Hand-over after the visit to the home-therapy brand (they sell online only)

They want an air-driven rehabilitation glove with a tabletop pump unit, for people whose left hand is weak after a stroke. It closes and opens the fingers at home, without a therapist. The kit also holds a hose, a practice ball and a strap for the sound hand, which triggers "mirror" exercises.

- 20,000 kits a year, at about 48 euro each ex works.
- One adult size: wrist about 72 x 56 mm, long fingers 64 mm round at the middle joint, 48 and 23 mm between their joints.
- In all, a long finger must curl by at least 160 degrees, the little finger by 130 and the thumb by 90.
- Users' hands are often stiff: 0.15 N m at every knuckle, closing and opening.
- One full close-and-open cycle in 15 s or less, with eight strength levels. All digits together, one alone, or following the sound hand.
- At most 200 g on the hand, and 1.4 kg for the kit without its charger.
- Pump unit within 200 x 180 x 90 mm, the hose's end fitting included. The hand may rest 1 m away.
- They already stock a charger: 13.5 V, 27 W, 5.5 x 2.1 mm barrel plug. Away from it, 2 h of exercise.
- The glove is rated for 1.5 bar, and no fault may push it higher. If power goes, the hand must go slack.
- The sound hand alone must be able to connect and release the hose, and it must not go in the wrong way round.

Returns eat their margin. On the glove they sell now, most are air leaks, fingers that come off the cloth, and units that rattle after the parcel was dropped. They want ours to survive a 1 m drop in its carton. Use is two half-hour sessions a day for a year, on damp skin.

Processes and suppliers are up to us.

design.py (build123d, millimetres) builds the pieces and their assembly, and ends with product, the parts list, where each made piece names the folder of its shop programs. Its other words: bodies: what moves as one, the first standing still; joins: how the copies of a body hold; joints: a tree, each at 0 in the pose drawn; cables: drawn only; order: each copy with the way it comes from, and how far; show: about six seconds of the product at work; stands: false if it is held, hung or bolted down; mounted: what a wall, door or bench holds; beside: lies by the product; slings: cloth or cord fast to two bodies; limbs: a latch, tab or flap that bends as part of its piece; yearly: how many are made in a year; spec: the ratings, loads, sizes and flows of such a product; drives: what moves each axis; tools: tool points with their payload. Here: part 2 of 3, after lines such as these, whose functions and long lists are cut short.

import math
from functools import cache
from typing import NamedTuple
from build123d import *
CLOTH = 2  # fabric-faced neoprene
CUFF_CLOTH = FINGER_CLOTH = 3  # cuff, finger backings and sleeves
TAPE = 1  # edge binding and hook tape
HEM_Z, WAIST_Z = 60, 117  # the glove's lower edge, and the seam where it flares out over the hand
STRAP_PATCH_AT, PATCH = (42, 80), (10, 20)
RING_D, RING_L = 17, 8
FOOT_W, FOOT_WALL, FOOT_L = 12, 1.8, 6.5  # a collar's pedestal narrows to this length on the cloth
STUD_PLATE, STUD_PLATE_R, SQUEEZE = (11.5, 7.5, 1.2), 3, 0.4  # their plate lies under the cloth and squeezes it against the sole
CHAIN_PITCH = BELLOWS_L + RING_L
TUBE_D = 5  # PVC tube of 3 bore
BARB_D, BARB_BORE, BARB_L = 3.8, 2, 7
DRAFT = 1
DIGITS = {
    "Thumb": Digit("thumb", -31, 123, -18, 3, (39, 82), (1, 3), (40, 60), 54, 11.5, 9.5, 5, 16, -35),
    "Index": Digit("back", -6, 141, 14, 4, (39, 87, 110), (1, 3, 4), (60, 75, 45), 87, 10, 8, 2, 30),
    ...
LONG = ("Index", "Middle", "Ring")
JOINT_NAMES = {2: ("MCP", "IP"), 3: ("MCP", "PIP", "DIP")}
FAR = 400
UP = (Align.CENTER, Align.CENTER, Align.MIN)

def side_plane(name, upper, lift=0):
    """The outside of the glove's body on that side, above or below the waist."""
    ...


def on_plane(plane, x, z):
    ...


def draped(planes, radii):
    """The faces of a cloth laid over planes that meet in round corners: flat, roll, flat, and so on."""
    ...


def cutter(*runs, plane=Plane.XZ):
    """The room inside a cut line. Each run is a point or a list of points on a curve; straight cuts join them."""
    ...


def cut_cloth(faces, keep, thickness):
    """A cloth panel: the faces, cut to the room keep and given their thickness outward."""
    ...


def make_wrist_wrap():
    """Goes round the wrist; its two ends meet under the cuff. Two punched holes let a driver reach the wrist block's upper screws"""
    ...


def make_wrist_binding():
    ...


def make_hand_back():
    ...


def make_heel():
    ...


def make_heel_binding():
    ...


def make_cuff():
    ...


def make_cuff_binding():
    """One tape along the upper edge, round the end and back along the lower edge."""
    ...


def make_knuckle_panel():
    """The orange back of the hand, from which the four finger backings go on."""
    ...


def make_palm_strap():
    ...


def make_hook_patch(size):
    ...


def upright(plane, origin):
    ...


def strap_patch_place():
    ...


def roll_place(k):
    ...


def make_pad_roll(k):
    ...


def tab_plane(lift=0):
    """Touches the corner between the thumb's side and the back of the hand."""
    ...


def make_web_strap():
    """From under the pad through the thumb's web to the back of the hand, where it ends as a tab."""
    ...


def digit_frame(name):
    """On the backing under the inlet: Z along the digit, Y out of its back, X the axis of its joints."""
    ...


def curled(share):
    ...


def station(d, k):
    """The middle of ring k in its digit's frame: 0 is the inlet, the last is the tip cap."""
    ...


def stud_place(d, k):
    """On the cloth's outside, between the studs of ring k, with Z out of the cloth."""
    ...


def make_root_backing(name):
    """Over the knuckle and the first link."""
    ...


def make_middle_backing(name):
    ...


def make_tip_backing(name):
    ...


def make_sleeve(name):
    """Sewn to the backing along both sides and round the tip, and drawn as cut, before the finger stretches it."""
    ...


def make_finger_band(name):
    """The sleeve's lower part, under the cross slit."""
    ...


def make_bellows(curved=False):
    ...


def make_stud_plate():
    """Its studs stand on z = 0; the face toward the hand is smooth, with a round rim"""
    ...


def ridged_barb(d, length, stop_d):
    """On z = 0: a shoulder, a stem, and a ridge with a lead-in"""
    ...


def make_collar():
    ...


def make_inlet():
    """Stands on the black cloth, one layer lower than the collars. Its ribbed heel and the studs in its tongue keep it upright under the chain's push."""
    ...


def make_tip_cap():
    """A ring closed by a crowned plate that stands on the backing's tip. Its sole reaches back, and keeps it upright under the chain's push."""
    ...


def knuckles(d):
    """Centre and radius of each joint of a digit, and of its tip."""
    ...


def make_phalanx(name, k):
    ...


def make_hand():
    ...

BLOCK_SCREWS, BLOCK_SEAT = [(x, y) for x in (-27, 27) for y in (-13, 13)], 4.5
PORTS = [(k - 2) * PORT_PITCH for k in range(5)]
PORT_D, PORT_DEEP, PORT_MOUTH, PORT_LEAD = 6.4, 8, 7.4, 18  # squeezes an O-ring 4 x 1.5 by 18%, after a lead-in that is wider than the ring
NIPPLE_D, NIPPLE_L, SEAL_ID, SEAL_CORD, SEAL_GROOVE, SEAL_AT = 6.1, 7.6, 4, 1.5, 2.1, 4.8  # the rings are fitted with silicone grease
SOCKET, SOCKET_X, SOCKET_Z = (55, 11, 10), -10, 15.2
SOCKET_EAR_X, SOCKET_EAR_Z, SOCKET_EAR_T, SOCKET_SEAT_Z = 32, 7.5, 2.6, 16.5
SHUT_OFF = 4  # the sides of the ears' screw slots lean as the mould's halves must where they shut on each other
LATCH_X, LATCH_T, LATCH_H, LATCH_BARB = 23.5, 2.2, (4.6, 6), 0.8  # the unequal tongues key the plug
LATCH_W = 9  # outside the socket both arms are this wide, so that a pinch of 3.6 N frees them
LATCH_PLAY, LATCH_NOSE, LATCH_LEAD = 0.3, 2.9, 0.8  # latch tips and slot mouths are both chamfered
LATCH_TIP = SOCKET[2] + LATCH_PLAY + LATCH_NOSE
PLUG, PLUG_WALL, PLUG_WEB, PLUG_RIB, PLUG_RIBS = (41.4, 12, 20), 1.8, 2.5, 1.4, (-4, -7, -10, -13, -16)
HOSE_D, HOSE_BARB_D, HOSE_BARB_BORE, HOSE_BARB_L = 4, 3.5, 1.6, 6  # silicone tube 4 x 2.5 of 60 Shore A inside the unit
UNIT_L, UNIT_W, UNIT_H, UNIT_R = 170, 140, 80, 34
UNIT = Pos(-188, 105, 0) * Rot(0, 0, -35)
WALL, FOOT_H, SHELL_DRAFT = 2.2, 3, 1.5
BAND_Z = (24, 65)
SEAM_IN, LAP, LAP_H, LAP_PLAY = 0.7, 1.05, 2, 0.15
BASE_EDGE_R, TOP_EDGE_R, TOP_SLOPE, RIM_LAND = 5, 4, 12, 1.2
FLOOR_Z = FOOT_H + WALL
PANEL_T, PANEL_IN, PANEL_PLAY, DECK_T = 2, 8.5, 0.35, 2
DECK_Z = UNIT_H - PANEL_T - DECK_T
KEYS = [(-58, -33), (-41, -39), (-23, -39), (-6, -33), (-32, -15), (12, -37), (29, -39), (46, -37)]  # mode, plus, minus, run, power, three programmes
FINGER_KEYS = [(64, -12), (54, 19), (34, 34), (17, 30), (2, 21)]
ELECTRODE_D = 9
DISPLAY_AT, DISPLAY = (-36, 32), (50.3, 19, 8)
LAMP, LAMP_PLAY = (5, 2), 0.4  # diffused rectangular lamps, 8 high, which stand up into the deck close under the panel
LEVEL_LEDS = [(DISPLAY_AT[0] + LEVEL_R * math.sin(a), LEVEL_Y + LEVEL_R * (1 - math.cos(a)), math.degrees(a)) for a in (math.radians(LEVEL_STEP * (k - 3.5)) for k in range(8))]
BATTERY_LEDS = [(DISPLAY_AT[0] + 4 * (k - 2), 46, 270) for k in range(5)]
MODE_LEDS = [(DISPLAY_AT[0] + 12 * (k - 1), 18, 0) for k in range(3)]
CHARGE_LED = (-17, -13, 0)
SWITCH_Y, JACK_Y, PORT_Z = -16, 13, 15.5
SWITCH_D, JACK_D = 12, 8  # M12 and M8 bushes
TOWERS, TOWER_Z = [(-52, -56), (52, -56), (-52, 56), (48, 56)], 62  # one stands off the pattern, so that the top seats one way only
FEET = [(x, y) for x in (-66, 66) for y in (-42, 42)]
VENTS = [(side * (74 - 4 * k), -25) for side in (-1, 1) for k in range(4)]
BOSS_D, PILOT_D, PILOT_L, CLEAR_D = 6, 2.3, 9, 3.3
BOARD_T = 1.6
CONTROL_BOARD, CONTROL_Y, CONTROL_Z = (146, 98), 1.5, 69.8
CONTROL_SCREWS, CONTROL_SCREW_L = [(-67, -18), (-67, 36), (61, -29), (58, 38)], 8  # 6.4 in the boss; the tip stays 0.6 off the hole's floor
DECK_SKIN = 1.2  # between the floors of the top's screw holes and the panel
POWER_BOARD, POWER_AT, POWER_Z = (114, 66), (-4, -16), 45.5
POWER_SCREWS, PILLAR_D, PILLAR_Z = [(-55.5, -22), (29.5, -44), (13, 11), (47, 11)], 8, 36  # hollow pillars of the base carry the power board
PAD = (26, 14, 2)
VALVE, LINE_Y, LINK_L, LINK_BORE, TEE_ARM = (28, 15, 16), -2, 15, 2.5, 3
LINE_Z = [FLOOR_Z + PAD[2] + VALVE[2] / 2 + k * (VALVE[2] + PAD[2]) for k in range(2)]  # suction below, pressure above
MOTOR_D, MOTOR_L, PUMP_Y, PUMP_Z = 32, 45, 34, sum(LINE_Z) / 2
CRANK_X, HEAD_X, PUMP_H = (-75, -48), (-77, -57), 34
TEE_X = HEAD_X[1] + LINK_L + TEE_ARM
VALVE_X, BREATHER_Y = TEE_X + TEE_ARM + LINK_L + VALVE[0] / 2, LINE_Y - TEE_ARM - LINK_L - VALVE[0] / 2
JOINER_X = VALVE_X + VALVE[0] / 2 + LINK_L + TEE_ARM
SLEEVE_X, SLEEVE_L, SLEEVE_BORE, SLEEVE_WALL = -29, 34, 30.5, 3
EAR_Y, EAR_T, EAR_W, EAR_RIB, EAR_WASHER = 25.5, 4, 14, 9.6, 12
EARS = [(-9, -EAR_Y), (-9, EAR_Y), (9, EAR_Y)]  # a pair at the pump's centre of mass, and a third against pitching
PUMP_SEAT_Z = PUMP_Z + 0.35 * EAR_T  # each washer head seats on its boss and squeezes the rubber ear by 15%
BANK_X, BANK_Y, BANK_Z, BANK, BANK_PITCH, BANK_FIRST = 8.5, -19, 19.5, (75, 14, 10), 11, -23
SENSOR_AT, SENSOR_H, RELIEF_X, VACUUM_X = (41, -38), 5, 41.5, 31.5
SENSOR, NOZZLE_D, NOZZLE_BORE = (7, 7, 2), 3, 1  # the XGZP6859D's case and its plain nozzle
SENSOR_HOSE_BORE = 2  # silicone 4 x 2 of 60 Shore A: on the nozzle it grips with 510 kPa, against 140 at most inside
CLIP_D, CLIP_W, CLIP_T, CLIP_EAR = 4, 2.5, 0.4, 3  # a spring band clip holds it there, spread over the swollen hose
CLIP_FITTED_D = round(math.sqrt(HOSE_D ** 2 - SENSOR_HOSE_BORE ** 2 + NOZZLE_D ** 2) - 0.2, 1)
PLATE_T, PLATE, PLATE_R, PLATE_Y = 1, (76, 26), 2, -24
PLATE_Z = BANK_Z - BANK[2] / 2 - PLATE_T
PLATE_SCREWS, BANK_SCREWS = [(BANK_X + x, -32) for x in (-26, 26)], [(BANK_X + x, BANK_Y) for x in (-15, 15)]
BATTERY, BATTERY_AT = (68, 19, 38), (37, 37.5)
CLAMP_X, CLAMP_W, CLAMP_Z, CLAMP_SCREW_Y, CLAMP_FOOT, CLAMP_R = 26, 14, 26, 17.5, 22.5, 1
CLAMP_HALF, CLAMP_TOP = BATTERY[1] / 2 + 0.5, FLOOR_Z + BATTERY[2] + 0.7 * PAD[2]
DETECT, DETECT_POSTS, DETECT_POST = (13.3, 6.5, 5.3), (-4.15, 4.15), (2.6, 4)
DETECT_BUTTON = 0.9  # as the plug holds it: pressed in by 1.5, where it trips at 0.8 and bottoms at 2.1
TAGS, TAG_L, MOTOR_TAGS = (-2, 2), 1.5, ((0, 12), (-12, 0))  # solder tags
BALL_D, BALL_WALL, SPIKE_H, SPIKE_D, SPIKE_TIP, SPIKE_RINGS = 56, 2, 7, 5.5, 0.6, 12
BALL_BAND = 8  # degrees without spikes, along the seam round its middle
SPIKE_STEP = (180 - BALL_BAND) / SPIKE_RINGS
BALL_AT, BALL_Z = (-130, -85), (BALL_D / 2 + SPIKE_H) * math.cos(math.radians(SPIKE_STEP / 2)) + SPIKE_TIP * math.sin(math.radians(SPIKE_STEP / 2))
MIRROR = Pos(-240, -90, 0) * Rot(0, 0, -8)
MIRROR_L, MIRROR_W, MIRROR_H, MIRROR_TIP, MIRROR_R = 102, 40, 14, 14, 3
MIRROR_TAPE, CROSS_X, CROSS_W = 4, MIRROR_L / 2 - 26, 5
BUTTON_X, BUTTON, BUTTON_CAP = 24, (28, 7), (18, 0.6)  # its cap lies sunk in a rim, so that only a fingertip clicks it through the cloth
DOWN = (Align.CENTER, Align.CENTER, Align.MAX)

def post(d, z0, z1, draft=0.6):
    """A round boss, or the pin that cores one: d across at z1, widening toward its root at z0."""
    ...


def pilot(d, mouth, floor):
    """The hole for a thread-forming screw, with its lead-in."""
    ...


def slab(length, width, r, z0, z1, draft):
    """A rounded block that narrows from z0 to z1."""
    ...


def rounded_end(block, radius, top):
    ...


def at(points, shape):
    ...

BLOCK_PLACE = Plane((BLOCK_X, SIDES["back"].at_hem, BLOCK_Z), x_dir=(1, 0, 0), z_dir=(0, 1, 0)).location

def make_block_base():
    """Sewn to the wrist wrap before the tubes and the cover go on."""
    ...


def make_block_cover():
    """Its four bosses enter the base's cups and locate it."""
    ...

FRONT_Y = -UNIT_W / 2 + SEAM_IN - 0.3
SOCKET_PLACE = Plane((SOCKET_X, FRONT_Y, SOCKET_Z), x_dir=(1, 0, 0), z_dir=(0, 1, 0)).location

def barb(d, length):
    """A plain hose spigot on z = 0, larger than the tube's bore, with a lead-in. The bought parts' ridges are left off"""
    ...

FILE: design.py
def ear_slots():
    """The socket's two screw slots, open toward its back, with clearance for the screws."""
    floor, mouth = SOCKET_EAR_Z - CLEAR_D / 2, SOCKET[2] + 1
    half = lambda z: CLEAR_D / 2 + (z - SOCKET_EAR_Z) * math.tan(math.radians(SHUT_OFF))
    with BuildPart() as slots:
        with BuildSketch(Plane.XZ):
            with GridLocations(2 * SOCKET_EAR_X, 1, 2, 1):
                Polygon((-half(floor), floor), (half(floor), floor), (half(mouth), mouth), (-half(mouth), mouth), align=None)
        extrude(amount=SOCKET[1], both=True)
    return slots.part


def make_socket():
    length, high, deep = SOCKET
    ports = [(x, 0) for x in PORTS]
    body, barbs = slab(length, high, 3, deep, 0, 0.6), at(ports, Pos(0, 0, deep) * ridged_barb(HOSE_BARB_D, HOSE_BARB_L, HOSE_D + 0.6))
    ear = Pos(0, SOCKET_Z - SOCKET_SEAT_Z - SOCKET_EAR_T / 2) * slab(2 * SOCKET_EAR_X + 8, SOCKET_EAR_T, 0, deep, WALL + 0.7, 0.6)
    holes = at(ports, post(PORT_D, 0, PORT_DEEP, 0.5)) + at(ports, post(PORT_D, 0, (PORT_MOUTH - PORT_D) / 2 / math.tan(math.radians(PORT_LEAD)), PORT_LEAD)) + at(ports, post(HOSE_BARB_BORE, PORT_DEEP, deep + HOSE_BARB_L, 0.5))
    holes += [Pos(side * LATCH_X, 0) * slab(LATCH_T + 1.6, h + 0.6, 0, 0, deep, 0.6).moved(Pos(-side * 0.6, 0)) for side, h in zip((-1, 1), LATCH_H)]
    slots = ear_slots()
    with BuildPart() as socket:
        add([body, ear, *barbs])
        add([*holes, slots], mode=Mode.SUBTRACT)
        for side, h in zip((-1, 1), LATCH_H):
            for z, more in ((0, LATCH_LEAD), (2 * LATCH_LEAD, -0.1)):
                with BuildSketch(Plane.XY.offset(z)), Locations((side * (LATCH_X + more / 2 - 0.5), 0)):
                    Rectangle(LATCH_T + 1.4 + more, h + 0.6 + 2 * more)
            loft(ruled=True, mode=Mode.SUBTRACT)
    return socket.part


def make_plug():
    """Five nipples with O-ring grooves, a ribbed shroud over the hose barbs, and two latches that a pinch frees."""
    length, high, deep = PLUG
    ports = [(x, 0) for x in PORTS]
    shroud = slab(length, high, 3.4, 0, -deep, 0.6)
    room = slab(length - 2 * PLUG_WALL - 0.2, high - 2 * PLUG_WALL - 0.2, 1.6, -deep, -PLUG_WEB, 0.6)
    ribs = [slab(length - 0.6, high + 0.6, 3.4, z, z - PLUG_RIB, 8) for z in PLUG_RIBS]
    barbs, bores = at(ports, Pos(0, 0, -PLUG_WEB) * Rot(180, 0, 0) * barb(BARB_D, BARB_L)), at(ports, post(BARB_BORE - 0.1, NIPPLE_L, 0, 0.5) + post(BARB_BORE - 0.1, -PLUG_WEB - BARB_L, 0, 0.5))
    inner, outer, catch, proud = LATCH_X - LATCH_T / 2, LATCH_X + LATCH_T / 2, SOCKET[2] + LATCH_PLAY, LATCH_X + LATCH_T / 2 + LATCH_BARB
    latch = [(length / 2 - 1, -deep), (proud, -deep), (proud, 3 - deep), (outer, 6 - deep), (outer, -8), (proud, -7), (proud, -2), (outer, -1),
             (outer, catch), (proud, catch), (proud, catch + 0.6), (outer - 0.3, LATCH_TIP), (inner, LATCH_TIP), (inner, 3 - deep), (length / 2 - 1, 3 - deep)]
    with BuildPart() as nipple:
        with BuildSketch(Plane.XZ):
            r, lo, hi = NIPPLE_D / 2, SEAL_AT - SEAL_GROOVE / 2, SEAL_AT + SEAL_GROOVE / 2
            Polygon((0, -1), (r, -1), (r, lo), (SEAL_ID / 2, lo), (SEAL_ID / 2, hi), (r, hi), (r, NIPPLE_L - 0.5), (r - 0.4, NIPPLE_L), (0, NIPPLE_L), align=None)
        revolve()
    with BuildPart() as plug:
        add([shroud, *ribs])
        add(room, mode=Mode.SUBTRACT)
        for side in (-1, 1):
            split(bisect_by=Plane.XY.rotated((side * DRAFT, 0, 0)), keep=Keep.BOTTOM)
        add(barbs + at(ports, nipple.part))
        for side, h in zip((-1, 1), LATCH_H):
            with BuildSketch(Plane.XZ):
                Polygon(*((side * x, z) for x, z in latch), align=None)
            extrude(amount=LATCH_W / 2, both=True, taper=0.6)
            with BuildSketch(Plane.YZ.offset(side * (inner - 0.5))):
                for y in (-1, 1):
                    Polygon(*((y * v, z) for v, z in [(h / 2 - LATCH_LEAD, LATCH_TIP), (h / 2, LATCH_TIP - 2 * LATCH_LEAD), (h / 2, -1), (LATCH_W / 2, -2), (LATCH_W / 2, LATCH_TIP)]), align=None)
            extrude(amount=2 * LATCH_T, dir=(side, 0, 0), mode=Mode.SUBTRACT)
        add(bores, mode=Mode.SUBTRACT)
    return plug.part


# ---------------------------------------------------------------- the unit's shells
def shell(inset, z0, z1, draft):
    return slab(UNIT_L - 2 * inset, UNIT_W - 2 * inset, UNIT_R - inset, z0, z1, draft)


def lip(z0, z1, wall=WALL):
    """The inner half of a wall, which goes on into the band."""
    return shell(SEAM_IN + LAP + LAP_PLAY, z0, z1, DRAFT) - shell(SEAM_IN + wall, z0, z1, -DRAFT)


def side_port(y):
    """On the right wall, Z out of it."""
    x = UNIT_L / 2 - SEAM_IN - (BAND_Z[0] - PORT_Z) * math.tan(math.radians(SHELL_DRAFT))
    return Pos(x, y, PORT_Z) * Rot(0, 90 + SHELL_DRAFT, 0)


SIDE_PORTS = [(SWITCH_Y, SWITCH_D), (JACK_Y, JACK_D)]
SOCKET_SCREWS = [(SOCKET_X + side * SOCKET_EAR_X, FRONT_Y + SOCKET_EAR_Z) for side in (-1, 1)]
PUMP_SCREWS = [(SLEEVE_X + x, PUMP_Y + y) for x, y in EARS]
CLAMP_SCREWS = [(CLAMP_X, BATTERY_AT[1] + side * CLAMP_SCREW_Y) for side in (-1, 1)]
DETECT_AT = (SOCKET_X + LATCH_X + 5, FRONT_Y + LATCH_TIP + DETECT_BUTTON + DETECT[1] / 2, SOCKET_Z - DETECT[2] / 2)
DETECT_SEATS = [(DETECT_AT[0] + x, DETECT_AT[1]) for x in DETECT_POSTS]


def base_windows():
    """What the two side cores form."""
    length, high, _ = SOCKET
    socket = SOCKET_PLACE * slab(length + 0.6, high + 0.6, 3.3, -1, WALL + 1.2, 0.6)
    return socket, [Pos(UNIT_L / 2, y, PORT_Z) * Rot(0, -90, 0) * post(d + 0.3, 0, WALL + 1.6) for y, d in SIDE_PORTS]


def make_base():
    rim = BAND_Z[0]
    outside = rounded_end(shell(SEAM_IN, rim, FOOT_H, SHELL_DRAFT), BASE_EDGE_R, False)
    room = rounded_end(shell(SEAM_IN + WALL, rim, FLOOR_Z, SHELL_DRAFT), BASE_EDGE_R - WALL, False)
    root = FLOOR_Z - 0.5
    seats = [(SOCKET_SCREWS, SOCKET_SEAT_Z), (PLATE_SCREWS, PLATE_Z), (PUMP_SCREWS, PUMP_SEAT_Z), (CLAMP_SCREWS, CLAMP_Z)]
    features = [lip(rim, rim + LAP_H), *at(TOWERS, post(9.4, root, TOWER_Z + 1))]
    features += [boss for points, z in seats for boss in at(points, post(BOSS_D, root, z))]
    features += at(POWER_SCREWS, post(PILLAR_D, root, PILLAR_Z)) + at(POWER_SCREWS, post(BOSS_D, PILLAR_Z, POWER_Z))
    features += at([(x, BANK_Y + 4) for x, _ in PLATE_SCREWS], slab(10, 1.4, 0, root, PLATE_Z, DRAFT))
    features += at(DETECT_SEATS, post(BOSS_D - 0.4, root, DETECT_AT[2]))
    features += [rib for size in ((EAR_W, 1.2), (1.2, EAR_RIB)) for rib in at(PUMP_SCREWS, slab(*size, 0, PUMP_Z - EAR_T / 2, root, -0.6))]
    features += at([(BATTERY_AT[0] + side * (BATTERY[0] / 2 + 2.6), BATTERY_AT[1] + 3) for side in (-1, 1)], slab(4, 1.4, 0, root, FLOOR_Z + 5, DRAFT))
    features += at([(BATTERY_AT[0] + side * (BATTERY[0] / 2 + 0.9), BATTERY_AT[1] + 3) for side in (-1, 1)], slab(1.4, 8, 0, root, FLOOR_Z + 5, DRAFT))
    features += at([(BATTERY_AT[0] + dx, BATTERY_AT[1] + side * (BATTERY[1] / 2 + 0.9)) for dx in (-24, 4) for side in (-1, 1)], slab(10, 1.4, 0, root, FLOOR_Z + 5, DRAFT))
    holes = at(TOWERS, post(6.2, FOOT_H, TOWER_Z - WALL)) + at(TOWERS, post(CLEAR_D, TOWER_Z - WALL, TOWER_Z)) + at(TOWERS, post(BOSS_D + 0.3, TOWER_Z + 1, TOWER_Z, 10))
    holes += [hole for points, z in seats for hole in at(points, pilot(PILOT_D, z, max(z - 11, FLOOR_Z - 0.8)))]
    holes += at(POWER_SCREWS, post(PILLAR_D - 3.4, FOOT_H, PILLAR_Z - 1.7)) + at(POWER_SCREWS, pilot(PILOT_D, POWER_Z, POWER_Z - PILOT_L))
    holes += at(DETECT_SEATS, post(DETECT_POST[0] + 0.1, DETECT_AT[2], FLOOR_Z + 1))
    holes += at(VENTS, slab(2, 18, 0.9, FOOT_H, FLOOR_Z, 3))
    socket, ports = base_windows()
    with BuildPart() as base:
        add(outside)
        add(room, mode=Mode.SUBTRACT)
        add(features)
        add([*holes, socket, *ports], mode=Mode.SUBTRACT)
    return base.part


def make_band():
    """The orange waist, slightly barrelled, with a rebate for the lip at each end."""
    low, high = BAND_Z
    mid = (low + high) / 2
    rooms = [shell(inset, end, to, draft) for end, way in ((low, 1), (high, -1)) for inset, to, draft in ((SEAM_IN + WALL - 0.2, mid, 0.6), (SEAM_IN + LAP, end + way * (LAP_H + 0.2), DRAFT))]
    with BuildPart() as band:
        for z, inset in ((low, SEAM_IN), (mid, 0), (high, SEAM_IN)):
            with BuildSketch(Plane.XY.offset(z)):
                RectangleRounded(UNIT_L - 2 * inset, UNIT_W - 2 * inset, UNIT_R - inset)
        loft(ruled=True)
        add(rooms, mode=Mode.SUBTRACT)
    return band.part


def make_top():
    rim, deck = BAND_Z[1], DECK_Z + DECK_T
    outside = rounded_end(shell(SEAM_IN, rim + RIM_LAND, UNIT_H, TOP_SLOPE), TOP_EDGE_R, True) + shell(SEAM_IN, rim, rim + RIM_LAND, 0)
    room = rounded_end(shell(SEAM_IN + WALL, rim, DECK_Z, TOP_SLOPE), 1, True)
    seats = [(TOWERS, TOWER_Z), (CONTROL_SCREWS, CONTROL_Z)]
    features = [lip(rim + RIM_LAND, rim - LAP_H, WALL + 0.25)] + [boss for points, z in seats for boss in at(points, post(BOSS_D, DECK_Z + 0.5, z))]
    holes = [shell(PANEL_IN - PANEL_PLAY, UNIT_H, deck, DRAFT)] + [hole for points, z in seats for hole in at(points, pilot(PILOT_D, z, deck - DECK_SKIN))]
    holes += at(KEYS + FINGER_KEYS, post(ELECTRODE_D + 1.5, deck, DECK_Z, 2))
    holes += at([DISPLAY_AT], slab(DISPLAY[0] + 1, DISPLAY[1] + 1, 0.6, deck, DECK_Z, 2))
    window = slab(LAMP[0] + 2 * LAMP_PLAY, LAMP[1] + 2 * LAMP_PLAY, 0.4, deck, DECK_Z, 2)
    holes += [Pos(x, y) * Rot(0, 0, turn) * window for x, y, turn in (*LEVEL_LEDS, *BATTERY_LEDS, *MODE_LEDS, CHARGE_LED)]
    with BuildPart() as top:
        add(outside)
        add(room, mode=Mode.SUBTRACT)
        add(features)
        add(holes, mode=Mode.SUBTRACT)
    return top.part


def make_panel():
    """Smoked sheet: display and lamps shine through it, and the keys sense through it."""
    with BuildPart() as panel:
        with BuildSketch():
            RectangleRounded(UNIT_L - 2 * PANEL_IN, UNIT_W - 2 * PANEL_IN, UNIT_R - PANEL_IN)
        extrude(amount=PANEL_T)
    return panel.part


# ---------------------------------------------------------------- made pieces inside the unit
def make_pump_sleeve():
    """X along the motor."""
    holes = at(EARS, post(BOSS_D + 0.2, EAR_T / 2, -EAR_T / 2, 0))
    with BuildPart() as sleeve:
        Cylinder(MOTOR_D / 2 + SLEEVE_WALL, SLEEVE_L, rotation=(0, 90, 0))
        with BuildSketch():
            with Locations([(x, y / 2) for x, y in EARS]):
                SlotCenterToCenter(EAR_Y, EAR_W, rotation=90)
        extrude(amount=EAR_T / 2, both=True)
        Cylinder(SLEEVE_BORE / 2, SLEEVE_L, rotation=(0, 90, 0), mode=Mode.SUBTRACT)
        add(holes, mode=Mode.SUBTRACT)
    return sleeve.part


def make_link_hose():
    with BuildPart() as hose:
        Cylinder(TUBE_D / 2, LINK_L, align=UP)
        Cylinder(LINK_BORE / 2, LINK_L, align=UP, mode=Mode.SUBTRACT)
    return hose.part


def make_foam_pad():
    with BuildPart() as pad:
        with BuildSketch():
            RectangleRounded(PAD[0], PAD[1], 2)
        extrude(amount=PAD[2])
    return pad.part


PLATE_HOLES = [(x - BANK_X, y - PLATE_Y) for x, y in PLATE_SCREWS + BANK_SCREWS]


def make_valve_plate():
    with BuildPart() as plate:
        with BuildSketch():
            RectangleRounded(*PLATE, PLATE_R)
            with Locations(PLATE_HOLES):
                Circle(CLEAR_D / 2, mode=Mode.SUBTRACT)
        extrude(amount=PLATE_T)
    return plate.part


def make_battery_clamp():
    """A hat section along X; its feet lie on z = 0."""
    high, t = CLAMP_TOP - CLAMP_Z, PLATE_T
    half = [(CLAMP_FOOT, 0), (CLAMP_FOOT, t), (CLAMP_HALF + t, t), (CLAMP_HALF + t, high + t)]
    under = [(CLAMP_HALF, high), (CLAMP_HALF, 0)]
    with BuildPart() as clamp:
        with BuildSketch(Plane.YZ) as section:
            Polygon(*half, *((-y, z) for y, z in half[::-1]), *((-y, z) for y, z in under[::-1]), *under, align=None)
            for radius, corners in ((CLAMP_R, (half[2], under[0])), (CLAMP_R + t, (half[3], under[1]))):
                fillet([v for v in section.vertices() if any(math.dist((abs(v.X), v.Y), c) < 0.01 for c in corners)], radius)
        extrude(amount=CLAMP_W / 2, both=True)
        with Locations((0, -CLAMP_SCREW_Y), (0, CLAMP_SCREW_Y)):
            Cylinder(CLEAR_D / 2, 4 * t, mode=Mode.SUBTRACT)
    return clamp.part


def board(size, r, holes):
    with BuildPart() as bare:
        with BuildSketch():
            RectangleRounded(*size, r)
            for point, d in holes:
                with Locations(point):
                    Circle(d / 2, mode=Mode.SUBTRACT)
        extrude(amount=BOARD_T)
    return bare.part


CONTROL_PLACE = Pos(0, CONTROL_Y, CONTROL_Z - BOARD_T)
POWER_PLACE = Pos(*POWER_AT, POWER_Z)
on_control = lambda x, y: (x, y - CONTROL_Y)
on_power = lambda x, y: (x - POWER_AT[0], y - POWER_AT[1])
CONTROL_HOLES = [(on_control(*p), 3.2) for p in CONTROL_SCREWS]
POWER_HOLES = [(on_power(*p), 3.2) for p in POWER_SCREWS]
CONTROL_R, POWER_R = 16, 3


def make_control_board():
    return board(CONTROL_BOARD, CONTROL_R, CONTROL_HOLES)


def make_power_board():
    return board(POWER_BOARD, POWER_R, POWER_HOLES)


# ---------------------------------------------------------------- bought parts, drawn to their outsides
def make_screw(d, length, head_d, head_h, tip, washer=0):
    with BuildPart() as screw:
        with BuildSketch(Plane.XZ):
            flange = [(washer / 2, 0), (washer / 2, 0.6), (head_d / 2, 0.6)] if washer else [(head_d / 2, 0)]
            Polygon((0, -length), (0.1 * d if tip > 1 else 0.38 * d, -length), (d / 2, tip - length), (d / 2, 0), *flange, (head_d / 2, 0.58 * head_h), (0.33 * head_d, head_h), (0, head_h), align=None)
        revolve()
        with BuildSketch(Plane.XY.offset(head_h)):
            Rectangle(0.5 * head_d, 0.12 * head_d)
            Rectangle(0.12 * head_d, 0.5 * head_d)
        extrude(amount=-0.6 * head_h, mode=Mode.SUBTRACT)
    return screw.part


def make_nut(d, flats, high):
    with BuildPart() as nut:
        with BuildSketch():
            RegularPolygon(flats / 2, 6, major_radius=False, rotation=30)
            Circle(d / 2, mode=Mode.SUBTRACT)
        extrude(amount=high)
    return nut.part


def make_seal():
    with BuildPart() as ring:
        Torus((SEAL_ID + SEAL_CORD) / 2, SEAL_CORD / 2)
    return ring.part


def make_foot():
    with BuildPart() as foot:
        Cone(4.2, 5, FOOT_H, align=DOWN)
    return foot.part


def nipples(*places):
    """Hose spigots at (point, direction), and their bores."""
    frames = [Plane(point, z_dir=way).location for point, way in places]
    return [f * barb(HOSE_BARB_D, HOSE_BARB_L) for f in frames], [f * Cylinder(HOSE_BARB_BORE / 2, 2 * HOSE_BARB_L) for f in frames]


def make_pump():
    """Motor, crank case and diaphragm head, in the unit's coordinates."""
    spigots, bores = nipples(*(((HEAD_X[1], LINE_Y, z), (1, 0, 0)) for z in LINE_Z))
    with BuildPart() as pump:
        with Locations((CRANK_X[1], PUMP_Y, PUMP_Z)):
            Cylinder(MOTOR_D / 2, MOTOR_L, rotation=(0, 90, 0), align=UP)
            Cylinder(5, MOTOR_L + 2, rotation=(0, 90, 0), align=UP)
            with Locations([(MOTOR_L + 1.5, *tag) for tag in MOTOR_TAGS]):
                Box(3, 2, 2)
        with BuildSketch(Plane.YZ.offset(CRANK_X[0])):
            with Locations((PUMP_Y - 6, PUMP_Z)):
                RectangleRounded(MOTOR_D + 12, PUMP_H, 8)
        extrude(amount=CRANK_X[1] - CRANK_X[0])
        with Locations((sum(HEAD_X) / 2, LINE_Y + 4, PUMP_Z)):
            Box(HEAD_X[1] - HEAD_X[0], 24, PUMP_H)
            with GridLocations(13, 1, 2, 1), Locations((0, -12, -13), (0, -12, 13)):
                Cylinder(2.2, 3, rotation=(90, 0, 0))
        add(spigots)
        add(bores, mode=Mode.SUBTRACT)
    return pump.part


def make_valve():
    """In-line solenoid valve along X, with two solder tags."""
    spigots, bores = nipples(*(((side * VALVE[0] / 2, 0, 0), (side, 0, 0)) for side in (-1, 1)))
    with BuildPart() as valve:
        Box(*VALVE)
        fillet(valve.edges().filter_by(Axis.X), 1.5)
        with Locations([(x, VALVE[1] / 2, 0) for x in TAGS]):
            Box(1.5, 2 * TAG_L, 1)
        add(spigots)
        add(bores, mode=Mode.SUBTRACT)
    return valve.part


def make_tee():
    spigots, bores = nipples(*((Vector(way) * TEE_ARM, way) for way in ((1, 0, 0), (-1, 0, 0), (0, -1, 0))))
    with BuildPart() as tee:
        Box(2 * TEE_ARM, 2 * TEE_ARM, 2 * TEE_ARM)
        add(spigots)
        add(bores[:2], mode=Mode.SUBTRACT)
        with Locations((0, 0.8, 0)):
            Cylinder(HOSE_BARB_BORE / 2 - 0.1, 12, rotation=(90, 0, 0), align=UP, mode=Mode.SUBTRACT)
    return tee.part


def make_joiner():
    """Y piece: the suction and the pressure line into one."""
    half = (LINE_Z[1] - LINE_Z[0]) / 2
    spigots, _ = nipples(((-TEE_ARM, 0, -half), (-1, 0, 0)), ((-TEE_ARM, 0, half), (-1, 0, 0)), ((TEE_ARM, 0, 0), (1, 0, 0)))
    with BuildPart() as joiner:
        Box(2 * TEE_ARM, 2 * TEE_ARM, 2 * (half + TEE_ARM))
        add(spigots)
        Cylinder(1.2, 2 * half + 3, mode=Mode.SUBTRACT)
        for z, turn in ((-half, -90), (half, -90), (0, 90)):
            with Locations((0, 0, z)):
                Cylinder(HOSE_BARB_BORE / 2, 12, rotation=(0, turn, 0), align=UP, mode=Mode.SUBTRACT)
    return joiner.part


BANK_PORTS = [BANK_FIRST + k * BANK_PITCH for k in range(5)]
BANK_TOP, COIL_H, COIL_TAG_Y = BANK_Z + BANK[2] / 2, 16, -3


def make_valve_bank():
    """Five solenoid valves on one manifold, in the unit's coordinates."""
    ports = [((x, BANK_Y - BANK[1] / 2, BANK_Z), (0, -1, 0)) for x in BANK_PORTS]
    spigots, bores = nipples(*ports, ((BANK_X + BANK[0] / 2, BANK_Y - 4, BANK_Z), (1, 0, 0)), ((SENSOR_AT[0], BANK_Y - BANK[1] / 2, BANK_Z), (0, -1, 0)))
    with BuildPart() as bank:
        with Locations((BANK_X, BANK_Y, BANK_Z)):
            Box(*BANK)
        with Locations([(x, BANK_Y, BANK_TOP) for x in BANK_PORTS]):
            Box(BANK_PITCH - 1, 12, COIL_H, align=UP)
            with Locations([(x, COIL_TAG_Y, COIL_H) for x in TAGS]):
                Box(1.5, 0.8, TAG_L, align=UP)
        add(spigots)
        add(bores, mode=Mode.SUBTRACT)
        with Locations([(*p, BANK_Z - BANK[2] / 2) for p in BANK_SCREWS]):
            Cylinder(1.5, 6.5, align=UP, mode=Mode.SUBTRACT)
        with Locations([(x, BANK_Y, BANK_TOP) for x in (RELIEF_X, VACUUM_X)]):
            Cylinder(2.5, 6, align=DOWN, mode=Mode.SUBTRACT)
    return bank.part


def make_relief_valve(high):
    with BuildPart() as relief:
        with BuildSketch():
            RegularPolygon(3.5, 6, major_radius=False, rotation=30)
        extrude(amount=4)
        Cylinder(3.2, high, align=UP)
        Cylinder(2.5, 5, align=DOWN)
        with Locations((0, 0, high)):
            Cylinder(0.8, 4, align=DOWN, mode=Mode.SUBTRACT)
    return relief.part


def make_sensor():
    """Without its six legs"""
    with BuildPart() as sensor:
        Box(*SENSOR, align=UP)
        Cylinder(NOZZLE_D / 2, SENSOR_H, align=UP)
        chamfer(sensor.edges().group_by(Axis.Z)[-1], 0.3)
        with Locations((0, 0, SENSOR[2] / 2)):
            Cylinder(NOZZLE_BORE / 2, SENSOR_H, align=UP, mode=Mode.SUBTRACT)
    return sensor.part


def make_hose_clip():
    with BuildPart() as clip:
        with BuildSketch():
            Circle(CLIP_FITTED_D / 2 + CLIP_T)
            with PolarLocations(CLIP_FITTED_D / 2, 2, -30, 120):
                Rectangle(CLIP_EAR, CLIP_T, align=(Align.MIN, Align.CENTER))
            Circle(CLIP_FITTED_D / 2, mode=Mode.SUBTRACT)
        extrude(amount=CLIP_W)
    return clip.part


def make_battery():
    with BuildPart() as pack:
        with BuildSketch(Plane.YZ):
            RectangleRounded(BATTERY[1], BATTERY[2], 8, align=(Align.CENTER, Align.MIN))
        extrude(amount=BATTERY[0] / 2, both=True)
    return pack.part


def panel_part(d, deep, bezel, square=False, bore=0, button=0):
    """A switch or jack on a threaded bush; the wall's outside is z = 0."""
    with BuildPart() as part:
        with BuildSketch():
            RectangleRounded(bezel - 1.5, bezel, 1) if square else Circle(bezel / 2)
        extrude(amount=1.2)
        Cylinder(d / 2, deep, align=DOWN)
        with Locations((0, -d / 4, -deep), (0, d / 4, -deep)):
            Box(1.8, 0.6, 2.5, align=DOWN)
        if button:
            Cylinder(button / 2, 2.2, align=UP)
        if bore:
            with Locations((0, 0, 1.2)):
                Cylinder(bore / 2, deep - 0.5, align=DOWN, mode=Mode.SUBTRACT)
    return part.part


SWITCH_DEEP, JACK_DEEP = 13, 11


def make_power_switch():
    return panel_part(SWITCH_D, SWITCH_DEEP, 16, button=12)


def make_charging_jack():
    """For a 5.5 x 2.1 barrel plug."""
    body = panel_part(JACK_D, JACK_DEEP, 14.5, square=True, bore=5.8)
    with BuildPart() as jack:
        add(body)
        Cylinder(1, JACK_DEEP - 1, align=DOWN)
    return jack.part


def make_detect_switch():
    """The plug's right latch holds its button pressed in."""
    with BuildPart() as switch:
        Box(*DETECT, align=UP)
        with Locations([(x, 0) for x in DETECT_POSTS]):
            Cylinder(DETECT_POST[0] / 2, DETECT_POST[1], align=DOWN)
        with Locations((-5, -DETECT[1] / 2, DETECT[2] / 2)):
            Box(2, 2 * DETECT_BUTTON, 2.8)
        with Locations([(3 + x, DETECT[1] / 2, DETECT[2] / 2) for x in TAGS]):
            Box(0.8, 5, 1)
    return switch.part


def make_electrode():
    """A coil that carries a key's sensing pad up to the panel, which presses it 1.8 shorter."""
    with BuildPart() as coil:
        Cylinder(ELECTRODE_D / 2, UNIT_H - PANEL_T - CONTROL_Z, align=UP)
        Cylinder(ELECTRODE_D / 2 - 0.5, UNIT_H, mode=Mode.SUBTRACT)
    return coil.part


def make_ball():
    spike = Pos(0, 0, BALL_D / 2 - 0.5) * Cone(SPIKE_D / 2, SPIKE_TIP, SPIKE_H + 0.5, align=UP)
    spikes = []
    for ring in range(SPIKE_RINGS):
        down = SPIKE_STEP * (ring + 0.5) + BALL_BAND * (2 * ring >= SPIKE_RINGS)
        count = round(1.85 * SPIKE_RINGS * math.sin(math.radians(down)))
        spikes += [Rot(0, 0, 360 * (k + 0.5 + ring % 2 / 10) / count) * Rot(0, down, 0) * spike for k in range(count)]
    with BuildPart() as ball:
        Sphere(BALL_D / 2)
        add(spikes)
        Sphere(BALL_D / 2 - BALL_WALL, mode=Mode.SUBTRACT)
    return ball.part


# ---------------------------------------------------------------- mirror strap, folded as in the kit
MIRROR_INNER_Z = MIRROR_H - 2 * CLOTH - TAPE


def mirror_outline(inset=0):
    y, left = MIRROR_W / 2 - inset, -MIRROR_L / 2
    return cutter((MIRROR_L, y), [(left + 4, y), (left - 0.55 * MIRROR_TIP + inset, 0.7 * y), (left - MIRROR_TIP + inset, 0), (left - 0.55 * MIRROR_TIP + inset, -0.7 * y), (left + 4, -y)], (MIRROR_L, -y), plane=Plane.XY)


def make_mirror_strap():
    """A loop for the sound hand: the round end closes over the other on hook tape."""
    end = MIRROR_L / 2 - CLOTH
    inside = [((0, 0, MIRROR_INNER_Z - CLOTH), (0, 0, 1)), ((4 - end, 0, 0), (-1, 0, 0)), ((0, 0, CLOTH), (0, 0, -1)), ((end, 0, 0), (1, 0, 0)), ((0, 0, MIRROR_H - 2 * CLOTH), (0, 0, 1))]
    faces = draped([Plane(point, z_dir=way) for point, way in inside], [CLOTH, CLOTH, MIRROR_R, MIRROR_R])
    faces[0] = faces[0].split(Plane.YZ.offset(4), Keep.BOTTOM)
    return cut_cloth(faces, mirror_outline(), CLOTH)


def make_mirror_binding():
    """Tape round the closing end and across the strap."""
    room = (mirror_outline() & Pos(MIRROR_L / 2 - MIRROR_R - CLOTH, 0) * Box(FAR, FAR, FAR, align=(Align.MAX, Align.CENTER, Align.CENTER))) - (mirror_outline(MIRROR_TAPE) - Pos(CROSS_X, 0) * Box(CROSS_W, FAR, FAR))
    return cut_cloth([Face.make_rect(FAR, FAR)], room, TAPE)


def make_mirror_button():
    """Face down on the strap, with its back and its cell's lid in the palm."""
    cap, sunk = BUTTON_CAP
    with BuildPart() as button:
        Cylinder(BUTTON[0] / 2, BUTTON[1], align=UP)
        fillet(button.edges().group_by(Axis.Z)[-1], 2)
        Cylinder(cap / 2 + 1, 3 * sunk, align=UP, mode=Mode.SUBTRACT)
        with Locations((0, 0, sunk)):
            Cylinder(cap / 2, 3 * sunk, align=UP)
    return button.part


# ---------------------------------------------------------------- where the copies stand
FRAMES = {name: digit_frame(name) for name in DIGITS}
LINKS = ("first", "second", "third")
COLLARS = [(name, k) for name, d in DIGITS.items() for k in range(1, d.straight + 2)]
STRAIGHTS = [(name, k) for name, d in DIGITS.items() for k in range(d.straight)]  # section k runs from ring k to ring k + 1
CURVES = [(name, k) for name, d in DIGITS.items() for k in (d.straight, d.straight + 1)]
RINGS = [(name, k) for name, d in DIGITS.items() for k in range(d.straight + 3)]

ring_place = lambda name, k: FRAMES[name] * station(DIGITS[name], k)
cloth_under = lambda name, k: FINGER_CLOTH if k * CHAIN_PITCH > DIGITS[name].panel_from else CLOTH
plate_place = lambda name, k: FRAMES[name] * stud_place(DIGITS[name], k) * Pos(0, 0, (SQUEEZE - 1) * cloth_under(name, k))
TAB_PATCH_PLACE = tab_plane().location * Pos(0, PATCH[1] / 2 + 4)
CUFF_PATCH = (10, 36)
CUFF_PATCH_PLACE = upright(side_plane("thumb", False, -TAPE / 2), on_plane(side_plane("thumb", False, -TAPE / 2), -29, (HEM_Z + WAIST_Z) / 2))
VALVE_PLACES = [Pos(VALVE_X, LINE_Y, z) for z in LINE_Z] + [Pos(TEE_X, BREATHER_Y, z) * Rot(0, 0, 90) for z in LINE_Z]
PAD_PLACES = [place * Pos(0, 0, -VALVE[2] / 2 - PAD[2]) for place in VALVE_PLACES]
PAD_PLACES += [Pos(sum(HEAD_X) / 2, LINE_Y + 8, FLOOR_Z) * Rot(0, 0, 90), Pos(CLAMP_X, BATTERY_AT[1], FLOOR_Z + BATTERY[2] - 0.15 * PAD[2])]
LINK_STARTS = [(x, LINE_Y, (1, 0, 0)) for x in (HEAD_X[1], TEE_X + TEE_ARM, VALVE_X + VALVE[0] / 2)] + [(TEE_X, LINE_Y - TEE_ARM, (0, -1, 0))]
LINK_PLACES = [Plane((x, y, z), z_dir=heading).location for x, y, heading in LINK_STARTS for z in LINE_Z]
SENSOR_PLACE = Pos(*SENSOR_AT, POWER_Z + BOARD_T)
UPSIDE_DOWN = Rot(180, 0, 0)
SCREW_PLACES = {
    "socket": [Pos(*p, SOCKET_SEAT_Z + SOCKET_EAR_T) for p in SOCKET_SCREWS],
    "plate": [Pos(*p, PLATE_Z + PLATE_T) for p in PLATE_SCREWS],
    "clamp": [Pos(*p, CLAMP_Z + PLATE_T) for p in CLAMP_SCREWS],
    "power": [Pos(*p, POWER_Z + BOARD_T) for p in POWER_SCREWS],
}
nut_place = lambda y, high: UNIT * side_port(y) * Pos(0, 0, -WALL - high)

if __name__ == "__main__":
    root_backing, middle_backing, tip_backing = make_root_backing("Index"), make_middle_backing("Index"), make_tip_backing("Index")
    finger_sleeve, finger_band = make_sleeve("Index"), make_finger_band("Index")
    first_phalanx, second_phalanx, third_phalanx = (make_phalanx("Index", k) for k in range(3))
    seal, foot, valve, tee, link_hose, foam_pad, electrode = make_seal(), make_foot(), make_valve(), make_tee(), make_link_hose(), make_foam_pad(), make_electrode()
    block_screw, short_screw, case_screw = make_screw(2.2, 6.5, 4.2, 1.8, 1.8), make_screw(2.9, 9.5, 5.5, 2.4, 2.3), make_screw(2.9, 13, 5.5, 2.4, 2.3)
    control_screw, bank_screw, pump_screw = make_screw(2.9, CONTROL_SCREW_L, 5.5, 2.4, 2.3), make_screw(3, 6, 5.6, 2.4, 0.4), make_screw(3, 10, 5.2, 2.6, 1.2, washer=EAR_WASHER)
    assembly = Compound(children=[
        make_hand(),  # Hand-1
        FRAMES["Thumb"] * make_phalanx("Thumb", 0),  # Thumb first phalanx-1
        FRAMES["Thumb"] * make_phalanx("Thumb", 1),  # Thumb second phalanx-1
        *[FRAMES[n] * first_phalanx for n in LONG],  # First phalanx
        *[FRAMES[n] * second_phalanx for n in LONG],  # Second phalanx
        *[FRAMES[n] * third_phalanx for n in LONG],  # Third phalanx
        FRAMES["Little"] * make_phalanx("Little", 0),  # Little first phalanx-1
        FRAMES["Little"] * make_phalanx("Little", 1),  # Little second phalanx-1
        FRAMES["Little"] * make_phalanx("Little", 2),  # Little third phalanx-1
        make_wrist_wrap(),  # Wrist wrap-1
        make_hand_back(),  # Hand back-1
        make_heel(),  # Heel-1
        make_heel_binding(),  # Heel binding-1
        make_cuff(),  # Cuff-1
        make_cuff_binding(),  # Cuff binding-1
        make_wrist_binding(),  # Wrist binding-1
        CUFF_PATCH_PLACE * make_hook_patch(CUFF_PATCH),  # Cuff hook patch-1
        make_knuckle_panel(),  # Knuckle panel-1
        make_palm_strap(),  # Palm strap-1
        make_web_strap(),  # Web strap-1
        roll_place(0)[0] * make_pad_roll(0),  # Upper pad roll-1
        roll_place(1)[0] * make_pad_roll(1),  # Lower pad roll-1
        strap_patch_place() * make_hook_patch(PATCH),  # Hook patch-1
        TAB_PATCH_PLACE * make_hook_patch(PATCH),  # Hook patch-2
        FRAMES["Thumb"] * make_root_backing("Thumb"),  # Thumb root backing-1
        FRAMES["Thumb"] * make_tip_backing("Thumb"),  # Thumb tip backing-1
        FRAMES["Thumb"] * make_sleeve("Thumb"),  # Thumb sleeve-1
        *[FRAMES[n] * root_backing for n in LONG],  # Root backing
        *[FRAMES[n] * middle_backing for n in LONG],  # Middle backing
        *[FRAMES[n] * tip_backing for n in LONG],  # Tip backing
        *[FRAMES[n] * finger_sleeve for n in LONG],  # Sleeve
        *[FRAMES[n] * finger_band for n in LONG],  # Finger band
        FRAMES["Little"] * make_root_backing("Little"),  # Little root backing-1
        FRAMES["Little"] * make_middle_backing("Little"),  # Little middle backing-1
        FRAMES["Little"] * make_tip_backing("Little"),  # Little tip backing-1
        FRAMES["Little"] * make_sleeve("Little"),  # Little sleeve-1
        FRAMES["Little"] * make_finger_band("Little"),  # Little finger band-1
        *[ring_place(n, 0) * make_inlet() for n in DIGITS],  # Inlet
        *[ring_place(n, k) * make_collar() for n, k in COLLARS],  # Collar
        *[ring_place(n, d.straight + 2) * make_tip_cap() for n, d in DIGITS.items()],  # Tip cap
        *[plate_place(n, k) * make_stud_plate() for n, k in RINGS],  # Stud plate
        *[ring_place(n, k) * Pos(0, 0, RING_L / 2) * make_bellows() for n, k in STRAIGHTS],  # Bellows
        *[ring_place(n, k) * Pos(0, 0, RING_L / 2) * curled(0.5) * make_bellows(True) for n, k in CURVES],  # Curved bellows
        BLOCK_PLACE * make_block_base(),  # Wrist block base-1
        BLOCK_PLACE * make_block_cover(),  # Wrist block cover-1
        *[BLOCK_PLACE * Pos(*p, BLOCK_SEAT) * UPSIDE_DOWN * block_screw for p in BLOCK_SCREWS],  # Block screw
        UNIT * SOCKET_PLACE * make_plug(),  # Air plug-1
        *[UNIT * SOCKET_PLACE * Pos(x, 0, SEAL_AT) * seal for x in PORTS],  # Plug seal
        UNIT * SOCKET_PLACE * make_socket(),  # Air socket-1
        UNIT * make_base(),  # Base-1
        UNIT * make_band(),  # Band-1
        UNIT * make_top(),  # Top shell-1
        UNIT * Pos(0, 0, UNIT_H - PANEL_T) * make_panel(),  # Panel-1
        *[UNIT * Pos(*p, FOOT_H) * foot for p in FEET],  # Foot
        UNIT * make_pump(),  # Pump-1
        UNIT * Pos(SLEEVE_X, PUMP_Y, PUMP_Z) * make_pump_sleeve(),  # Pump sleeve-1
        *[UNIT * Pos(*p, PUMP_SEAT_Z) * pump_screw for p in PUMP_SCREWS],  # Pump screw
        *[UNIT * place * valve for place in VALVE_PLACES],  # Valve
        *[UNIT * place * foam_pad for place in PAD_PLACES],  # Foam pad
        *[UNIT * Pos(TEE_X, LINE_Y, z) * tee for z in LINE_Z],  # Tee
        UNIT * Pos(JOINER_X, LINE_Y, PUMP_Z) * make_joiner(),  # Y piece-1
        *[UNIT * place * link_hose for place in LINK_PLACES],  # Link hose
        UNIT * make_valve_bank(),  # Valve bank-1
        UNIT * Pos(RELIEF_X, BANK_Y, BANK_TOP) * make_relief_valve(14),  # Relief valve-1
        UNIT * Pos(VACUUM_X, BANK_Y, BANK_TOP) * make_relief_valve(12),  # Vacuum relief valve-1
        UNIT * Pos(BANK_X, PLATE_Y, PLATE_Z) * make_valve_plate(),  # Valve plate-1
        *[UNIT * Pos(*p, PLATE_Z) * UPSIDE_DOWN * bank_screw for p in BANK_SCREWS],  # Bank screw
        UNIT * Pos(*BATTERY_AT, FLOOR_Z) * make_battery(),  # Battery-1
        UNIT * Pos(CLAMP_X, BATTERY_AT[1], CLAMP_Z) * make_battery_clamp(),  # Battery clamp-1
        UNIT * side_port(SWITCH_Y) * make_power_switch(),  # Power switch-1
        nut_place(SWITCH_Y, 2) * make_nut(SWITCH_D, 14, 2),  # Switch nut-1
        UNIT * side_port(JACK_Y) * make_charging_jack(),  # Charging jack-1
        nut_place(JACK_Y, 2) * make_nut(JACK_D, 10, 2),  # Jack nut-1
        UNIT * Pos(DETECT_AT) * make_detect_switch(),  # Plug switch-1
        UNIT * CONTROL_PLACE * make_control_board(),  # Control board-1
        *[UNIT * Pos(*p, CONTROL_Z) * electrode for p in KEYS + FINGER_KEYS],  # Key electrode
        *[UNIT * Pos(*p, CONTROL_Z - BOARD_T) * UPSIDE_DOWN * control_screw for p in CONTROL_SCREWS],  # Control screw
        UNIT * POWER_PLACE * make_power_board(),  # Power board-1
        UNIT * SENSOR_PLACE * make_sensor(),  # Pressure sensor-1
        UNIT * SENSOR_PLACE * Pos(0, 0, SENSOR[2]) * make_hose_clip(),  # Hose clip-1
        *[UNIT * place * short_screw for places in SCREW_PLACES.values() for place in places],  # Screw
        *[UNIT * Pos(*p, TOWER_Z - WALL) * UPSIDE_DOWN * case_screw for p in TOWERS],  # Case screw
        MIRROR * make_mirror_strap(),  # Mirror strap-1
        MIRROR * Pos(0, 0, MIRROR_H - CLOTH) * make_mirror_binding(),  # Mirror binding-1
        MIRROR * Pos(-20, 0, MIRROR_INNER_Z) * Rot(0, 0, 90) * make_hook_patch(CUFF_PATCH),  # Cuff hook patch-2
        MIRROR * Pos(BUTTON_X, 0, CLOTH) * make_mirror_button(),  # Mirror button-1
        Pos(*BALL_AT, BALL_Z) * make_ball(),  # Ball-1
    ])


# ---------------------------------------------------------------- the product
def point(place, *xyz):
    return [round(v, 3) for v in (place * Pos(*xyz)).position]


def way(place, *xyz):
    return [round(v, 5) for v in ((place * Pos(*xyz)).position - place.position).normalized()]


def copies(piece, count, first=1):
    return [f"{piece}-{k}" for k in range(first, first + count)]


def own(name, piece):
    """The copy of a cloth piece or phalanx that belongs to this digit."""
    return f"{piece.capitalize()}-{LONG.index(name) + 1}" if name in LONG else f"{name} {piece}-1"


def ring(name, k):
    number = list(DIGITS).index(name) + 1
    return f"Inlet-{number}" if k == 0 else f"Tip cap-{number}" if k == DIGITS[name].straight + 2 else f"Collar-{COLLARS.index((name, k)) + 1}"


def stud_plate(name, k):
    return f"Stud plate-{RINGS.index((name, k)) + 1}"


def bellows(name, k):
    return f"Bellows-{STRAIGHTS.index((name, k)) + 1}" if (name, k) in STRAIGHTS else f"Curved bellows-{CURVES.index((name, k)) + 1}"


def put(names, toward, travel=60):
    return {"put": names if isinstance(names, list) else [names], "from": list(toward), "travel": travel}


def studded(cloth, rings):
    """A flat panel, with the stud plates of those rings pushed through it from inside before any seam is sewn."""
    return {"group": cloth.lower(), "steps": [{"put": [cloth]}, *(put(stud_plate(*each), way(plate_place(*each), 0, 0, -1), 6) for each in rings)]}


def made(folder, material, finish, **more):
    return {"folder": folder, "material": material, "finish": finish, **more}


def bought(name, finish, grams, **more):
    return {"bought": name, "finish": finish, "grams": grams, **more}


def thread(male, d, pitch, a, b):
    return {"male": male, "d": d, "pitch": pitch, "from": list(a), "to": list(b)}


ORANGE, BLACK, PLASTIC, SKIN = "#f58a33 fabric", "#1c1c1c fabric", "#1b1b1e plastic", "#f2cbbf rubber"
ORANGE_CLOTH = ["Knuckle panel", "Palm strap", "Web strap", "Upper pad roll", "Lower pad roll", "Thumb root backing", "Thumb tip backing", "Thumb sleeve", "Root backing", "Middle backing", "Tip backing",
                "Sleeve", "Finger band", "Little root backing", "Little middle backing", "Little tip backing", "Little sleeve", "Little finger band"]
BLACK_CLOTH = ["Wrist wrap", "Hand back", "Heel", "Heel binding", "Cuff", "Cuff binding", "Wrist binding", "Cuff hook patch", "Hook patch", "Mirror strap", "Mirror binding"]
MOULDED = ["Inlet", "Collar", "Tip cap", "Stud plate", "Wrist block base", "Wrist block cover", "Air plug", "Base", "Top shell"]
FLESH = {"Hand": 560, "Thumb first phalanx": 20, "Thumb second phalanx": 10, "First phalanx": 16, "Second phalanx": 7, "Third phalanx": 3, "Little first phalanx": 12, "Little second phalanx": 5, "Little third phalanx": 2}
folder = lambda piece: piece.lower().replace(" ", "_")

pieces = {
    **{p: bought("jointed left dummy hand", SKIN, grams, prop=True, material="silicone") for p, grams in FLESH.items()},
    **{p: made(folder(p), "fabric", ORANGE) for p in ORANGE_CLOTH},
    **{p: made(folder(p), "fabric", BLACK) for p in BLACK_CLOTH},
    **{p: made(folder(p), "PC-ABS", PLASTIC) for p in MOULDED},
    **{p: made(folder(p), "PVC", "#161618 rubber", flexible=True) for p in ("Bellows", "Curved bellows")},
    "Air socket": made("air_socket", "PC-ABS", "#4a4a4e plastic"),
    "Band": made("band", "PC-ABS", "#ff9a14 plastic"),
    "Panel": made("panel", "acrylic", "smoked clear"),
    "Pump sleeve": made("pump_sleeve", "rubber EPDM", "black rubber"),
    "Link hose": made("link_hose", "silicone", "#e8e8e0 rubber", tube=TUBE_D),
    "Foam pad": made("foam_pad", "foam", "dark grey foam"),
    "Valve plate": made("valve_plate", "galvanised steel DX51D", "zinc steel"),
    "Battery clamp": made("battery_clamp", "galvanised steel DX51D", "zinc steel"),
    "Control board": made("control_board", "FR4", "green"),
    "Power board": made("power_board", "FR4", "green"),
    "Block screw": {"bought": "TAPPING 2.2x6.5"},
    "Screw": {"bought": "TAPPING 2.9x9.5"},
    "Control screw": {"bought": f"TAPPING 2.9x{CONTROL_SCREW_L}"},
    "Case screw": {"bought": "TAPPING 2.9x13"},
    "Bank screw": {"bought": "ISO7045 M3x6"},
    "Pump screw": bought("thread-forming washer-head screw M3x10, washer 12", "zinc steel", 1.2, material="steel", threads=[thread(True, 3, -1.1, (0, 0, 0), (0, 0, -10))]),
    "Plug seal": {"bought": "ORING 4x1.5"},
    "Foot": {"bought": "FOOT 10x3"},
    "Pump": bought("diaphragm air pump with brushed motor 7.4 V 1.2 A, 10 L/min, +150 / -80 kPa", "steel", 230),
    "Valve": bought("2-way solenoid air valve 7.4 V 0.1 A", "steel", 18),
    "Valve bank": bought("manifold of five 3-way solenoid air valves 7.4 V 0.1 A, vented when off, with brass inserts", "#d8d8d0 plastic", 85,
                         threads=[thread(False, 3, 0.5, (*p, BANK_Z - BANK[2] / 2), (*p, BANK_Z - BANK[2] / 2 + 6.5)) for p in BANK_SCREWS] + [thread(False, 5, 0.8, (x, BANK_Y, BANK_TOP), (x, BANK_Y, BANK_TOP - 6)) for x in (RELIEF_X, VACUUM_X)]),
    "Relief valve": bought("air relief valve M5, opens at 140 kPa", "brass", 4, threads=[thread(True, 5, 0.8, (0, 0, 0), (0, 0, -5))]),
    "Vacuum relief valve": bought("vacuum relief valve M5, opens at -70 kPa", "steel", 3.5, threads=[thread(True, 5, 0.8, (0, 0, 0), (0, 0, -5))]),
    "Pressure sensor": bought("pressure sensor XGZP6859D, -100 to +200 kPa", PLASTIC, 0.4),
    "Hose clip": bought(f"spring band hose clip {CLIP_D} mm, for silicone hose {HOSE_D} x {SENSOR_HOSE_BORE}", "zinc steel", 0.15, material="spring steel"),
    "Tee": bought("hose tee for 2.5 mm bore", "white plastic", 0.5),
    "Y piece": bought("hose Y piece for 2.5 mm bore", "white plastic", 1),
    "Battery": bought("lithium-ion pack of two 18650 cells, 7.4 V 3200 mAh, with protection board and thermistor", "#2a62c8 plastic", 100),
    "Power switch": bought("latching push switch M12, 3 A", "#4a4a4e plastic", 4, threads=[thread(True, SWITCH_D, 0.75, (0, 0, 0), (0, 0, -8))]),
    "Switch nut": bought("panel nut M12x0.75", "steel", 1, threads=[thread(False, SWITCH_D, 0.75, (0, 0, 0), (0, 0, 2))]),
    "Charging jack": bought("DC panel jack 5.5x2.1, M8, 3 A", "#4a4a4e plastic", 3, threads=[thread(True, JACK_D, 0.75, (0, 0, 0), (0, 0, -8))]),
    "Jack nut": bought("panel nut M8x0.75", "steel", 0.6, threads=[thread(False, JACK_D, 0.75, (0, 0, 0), (0, 0, 2))]),
    "Plug switch": bought("long-stroke subminiature microswitch 1 A, on two posts", PLASTIC, 0.7),
    "Key electrode": bought("touch key spring, 9 across, free length 10", "steel", 0.2),
    "Mirror button": bought("wireless click button 28 mm, 433 MHz, with its own battery", PLASTIC, 7),
    "Ball": bought("spiked massage ball 70 mm", "#5cd0f0 plastic", 35, material="PVC"),
}

# The top level is +135 and -65 kPa. The relief valves open at +140 and -70, short of the pump's limits and of the 1.5 bar that the glove is rated for.
# A long finger's full curl lengthens its chain by 74. The five sections from the inlet to the last joint share that: 25 folds open from 3.2 to 6.2 on 10 of wall, and their roots swell from 10 to 11.1.
# A fold takes 0.75 N a mm. Opened so far, the folds bear 500 kPa before they balloon, and 90 kPa from outside before they flatten.
# A chain pushes with 20.5 N when straight and 13.7 N at full curl, 26 from the knuckle; less 9 N in the stretched backing, 13 from it, 0.24 N m are left. It pulls with 10.3 N: 0.27 N m.
# A long finger's sleeve is 55.5 round inside, on a finger of 63.5 at the middle joint; so stretched, it holds 9.5 N by a friction of 0.5.
# The first link is bare. On a finger that is blocked outright the chain stays straight to 22 kPa, and above that arches off the knuckle, by 23 at the top level.
#   The backing and its seams in the knuckle panel then hold the arch, the sleeve passes 8.3 N, and the knuckle's moment goes on rising with the pressure, to 0.45 N m.
CLOSING, OPENING, SPEED = 0.45, 0.24, 30
bodies, joints, drives, slings, tools = {"hand": []}, [], [], [], []
joins, dressing, chains = [], [], []
for name, d in DIGITS.items():
    frame, last, count = FRAMES[name], d.straight + 2, len(d.joints)
    links = ["hand"] + [f"{name.lower()} {n}" for n in LINKS[:count]]
    phalanges = [own(name, f"{n} phalanx") for n in LINKS[:count]]
    backings = [own(name, f"{n} backing") for n in (("root", "tip") if count == 2 else ("root", "middle", "tip"))]
    sleeves = [own(name, "sleeve")] if count == 2 else [own(name, "finger band"), own(name, "sleeve")]
    link_of = lambda k: sum(k > span for span in d.spans)
    worn = [sleeves, []] if count == 2 else [[], sleeves[:1], sleeves[1:]]  # by link; most of the thumb's sleeve lies on its first
    for j, (centre, _) in enumerate(knuckles(d)[:count]):
        joint = f"{name.lower()} {JOINT_NAMES[count][j]}"
        bodies[links[j + 1]] = [phalanges[j], backings[j], *(c for k in range(1, last + 1) if link_of(k) == j + 1 for c in (ring(name, k), stud_plate(name, k), bellows(name, k - 1))), *worn[j]]
        joints.append({"name": joint, "type": "hinge", "on": links[j], "moves": links[j + 1], "at": point(frame, *centre), "axis": way(frame * Rot(0, 0, d.skew), 1, 0, 0), "range": [0, d.ranges[j]],
                       "flexes": bellows(name, d.spans[j]), **({"holds_by": "load"} if j else {})})
        slings += [[c, links[j], links[j + 1]] for c in (backings[j], *sleeves[j - 1:j])]
    lever = math.cos(math.radians(d.skew))  # a turned axis shortens the chain's lever
    drives.append({"joint": joints[-count]["name"], "by": [ring(name, d.spans[0]), bellows(name, d.spans[0])], "rated": round(OPENING * lever, 2), "peak": round(CLOSING * lever, 2), "speed": SPEED})
    tools.append({"on": ring(name, last), "at": point(frame, *knuckles(d)[-1][0]), "payload_kg": 0.1})
    joins += [[bellows(name, k), ring(name, k + end), "glue"] for k in range(last) for end in (0, 1)]
    seats = ["Hand back-1", backings[0] if name == "Thumb" else "Knuckle panel-1", *(backings[link_of(k) - 1] for k in range(2, last + 1))]
    joins += [[ring(name, k), other, "glue"] for k in range(last + 1) for other in (stud_plate(name, k), seats[k])]  # solvent cement on the studs, polyurethane adhesive under the sole
    joins += [[backings[0], "Hand back-1" if name == "Thumb" else "Knuckle panel-1", "sew"], *([a, b, "sew"] for a, b in zip(backings, backings[1:]))]
    lap = int(name == "Little")  # its band and sleeve begin a link further out than the others'
    joins += [[s, b, "sew"] for j, s in enumerate(sleeves) for b in backings[j + lap:j + 2]]
    joins += [[sleeves[0], p, "clamp"] for p in phalanges[lap:2]]  # the stretched sleeve grips the finger
    back, front = way(frame, 0, 1, 0), way(frame, 0, -1, 0)
    for backing in backings:
        dressing += [studded(backing, [(name, k) for k, seat in enumerate(seats) if seat == backing]), put(f"@{backing.lower()}", back)]
    dressing += [put(s, front) for s in sleeves]
    steps = [{"put": [ring(name, 0)]}]
    for k in range(d.straight):
        steps += [put(bellows(name, k), way(ring_place(name, k), 0, 0, 1), 20), put(ring(name, k + 1), way(ring_place(name, k + 1), 0, 0, 1), 20)]
    chains += [{"group": f"{name.lower()} chain", "steps": steps}, put(f"@{name.lower()} chain", back)]
    for k in range(d.straight + 1, last + 1):
        place = ring_place(name, k)
        lifted = [[(FOOT_WALL + 0.2) * v for v in way(place, 0, 1, 0)], [20 * v for v in way(place, 0, 0, 1)]]
        chains += [put(bellows(name, k - 1), way(ring_place(name, k - 1), 0, 0, 1), 20), {"put": [ring(name, k)], "path": lifted}]

# The air plug is pinched and pulled out to change gloves; the right latch then lets go of the plug switch, and the controller stops the pump.
PINCH, PLUG_PULL, LATCH_ROOT, PLUG_PLACE = 2.2, 15, 3 - PLUG[2], UNIT * SOCKET_PLACE
bodies["air plug"] = ["Air plug-1", *copies("Plug seal", 5)]
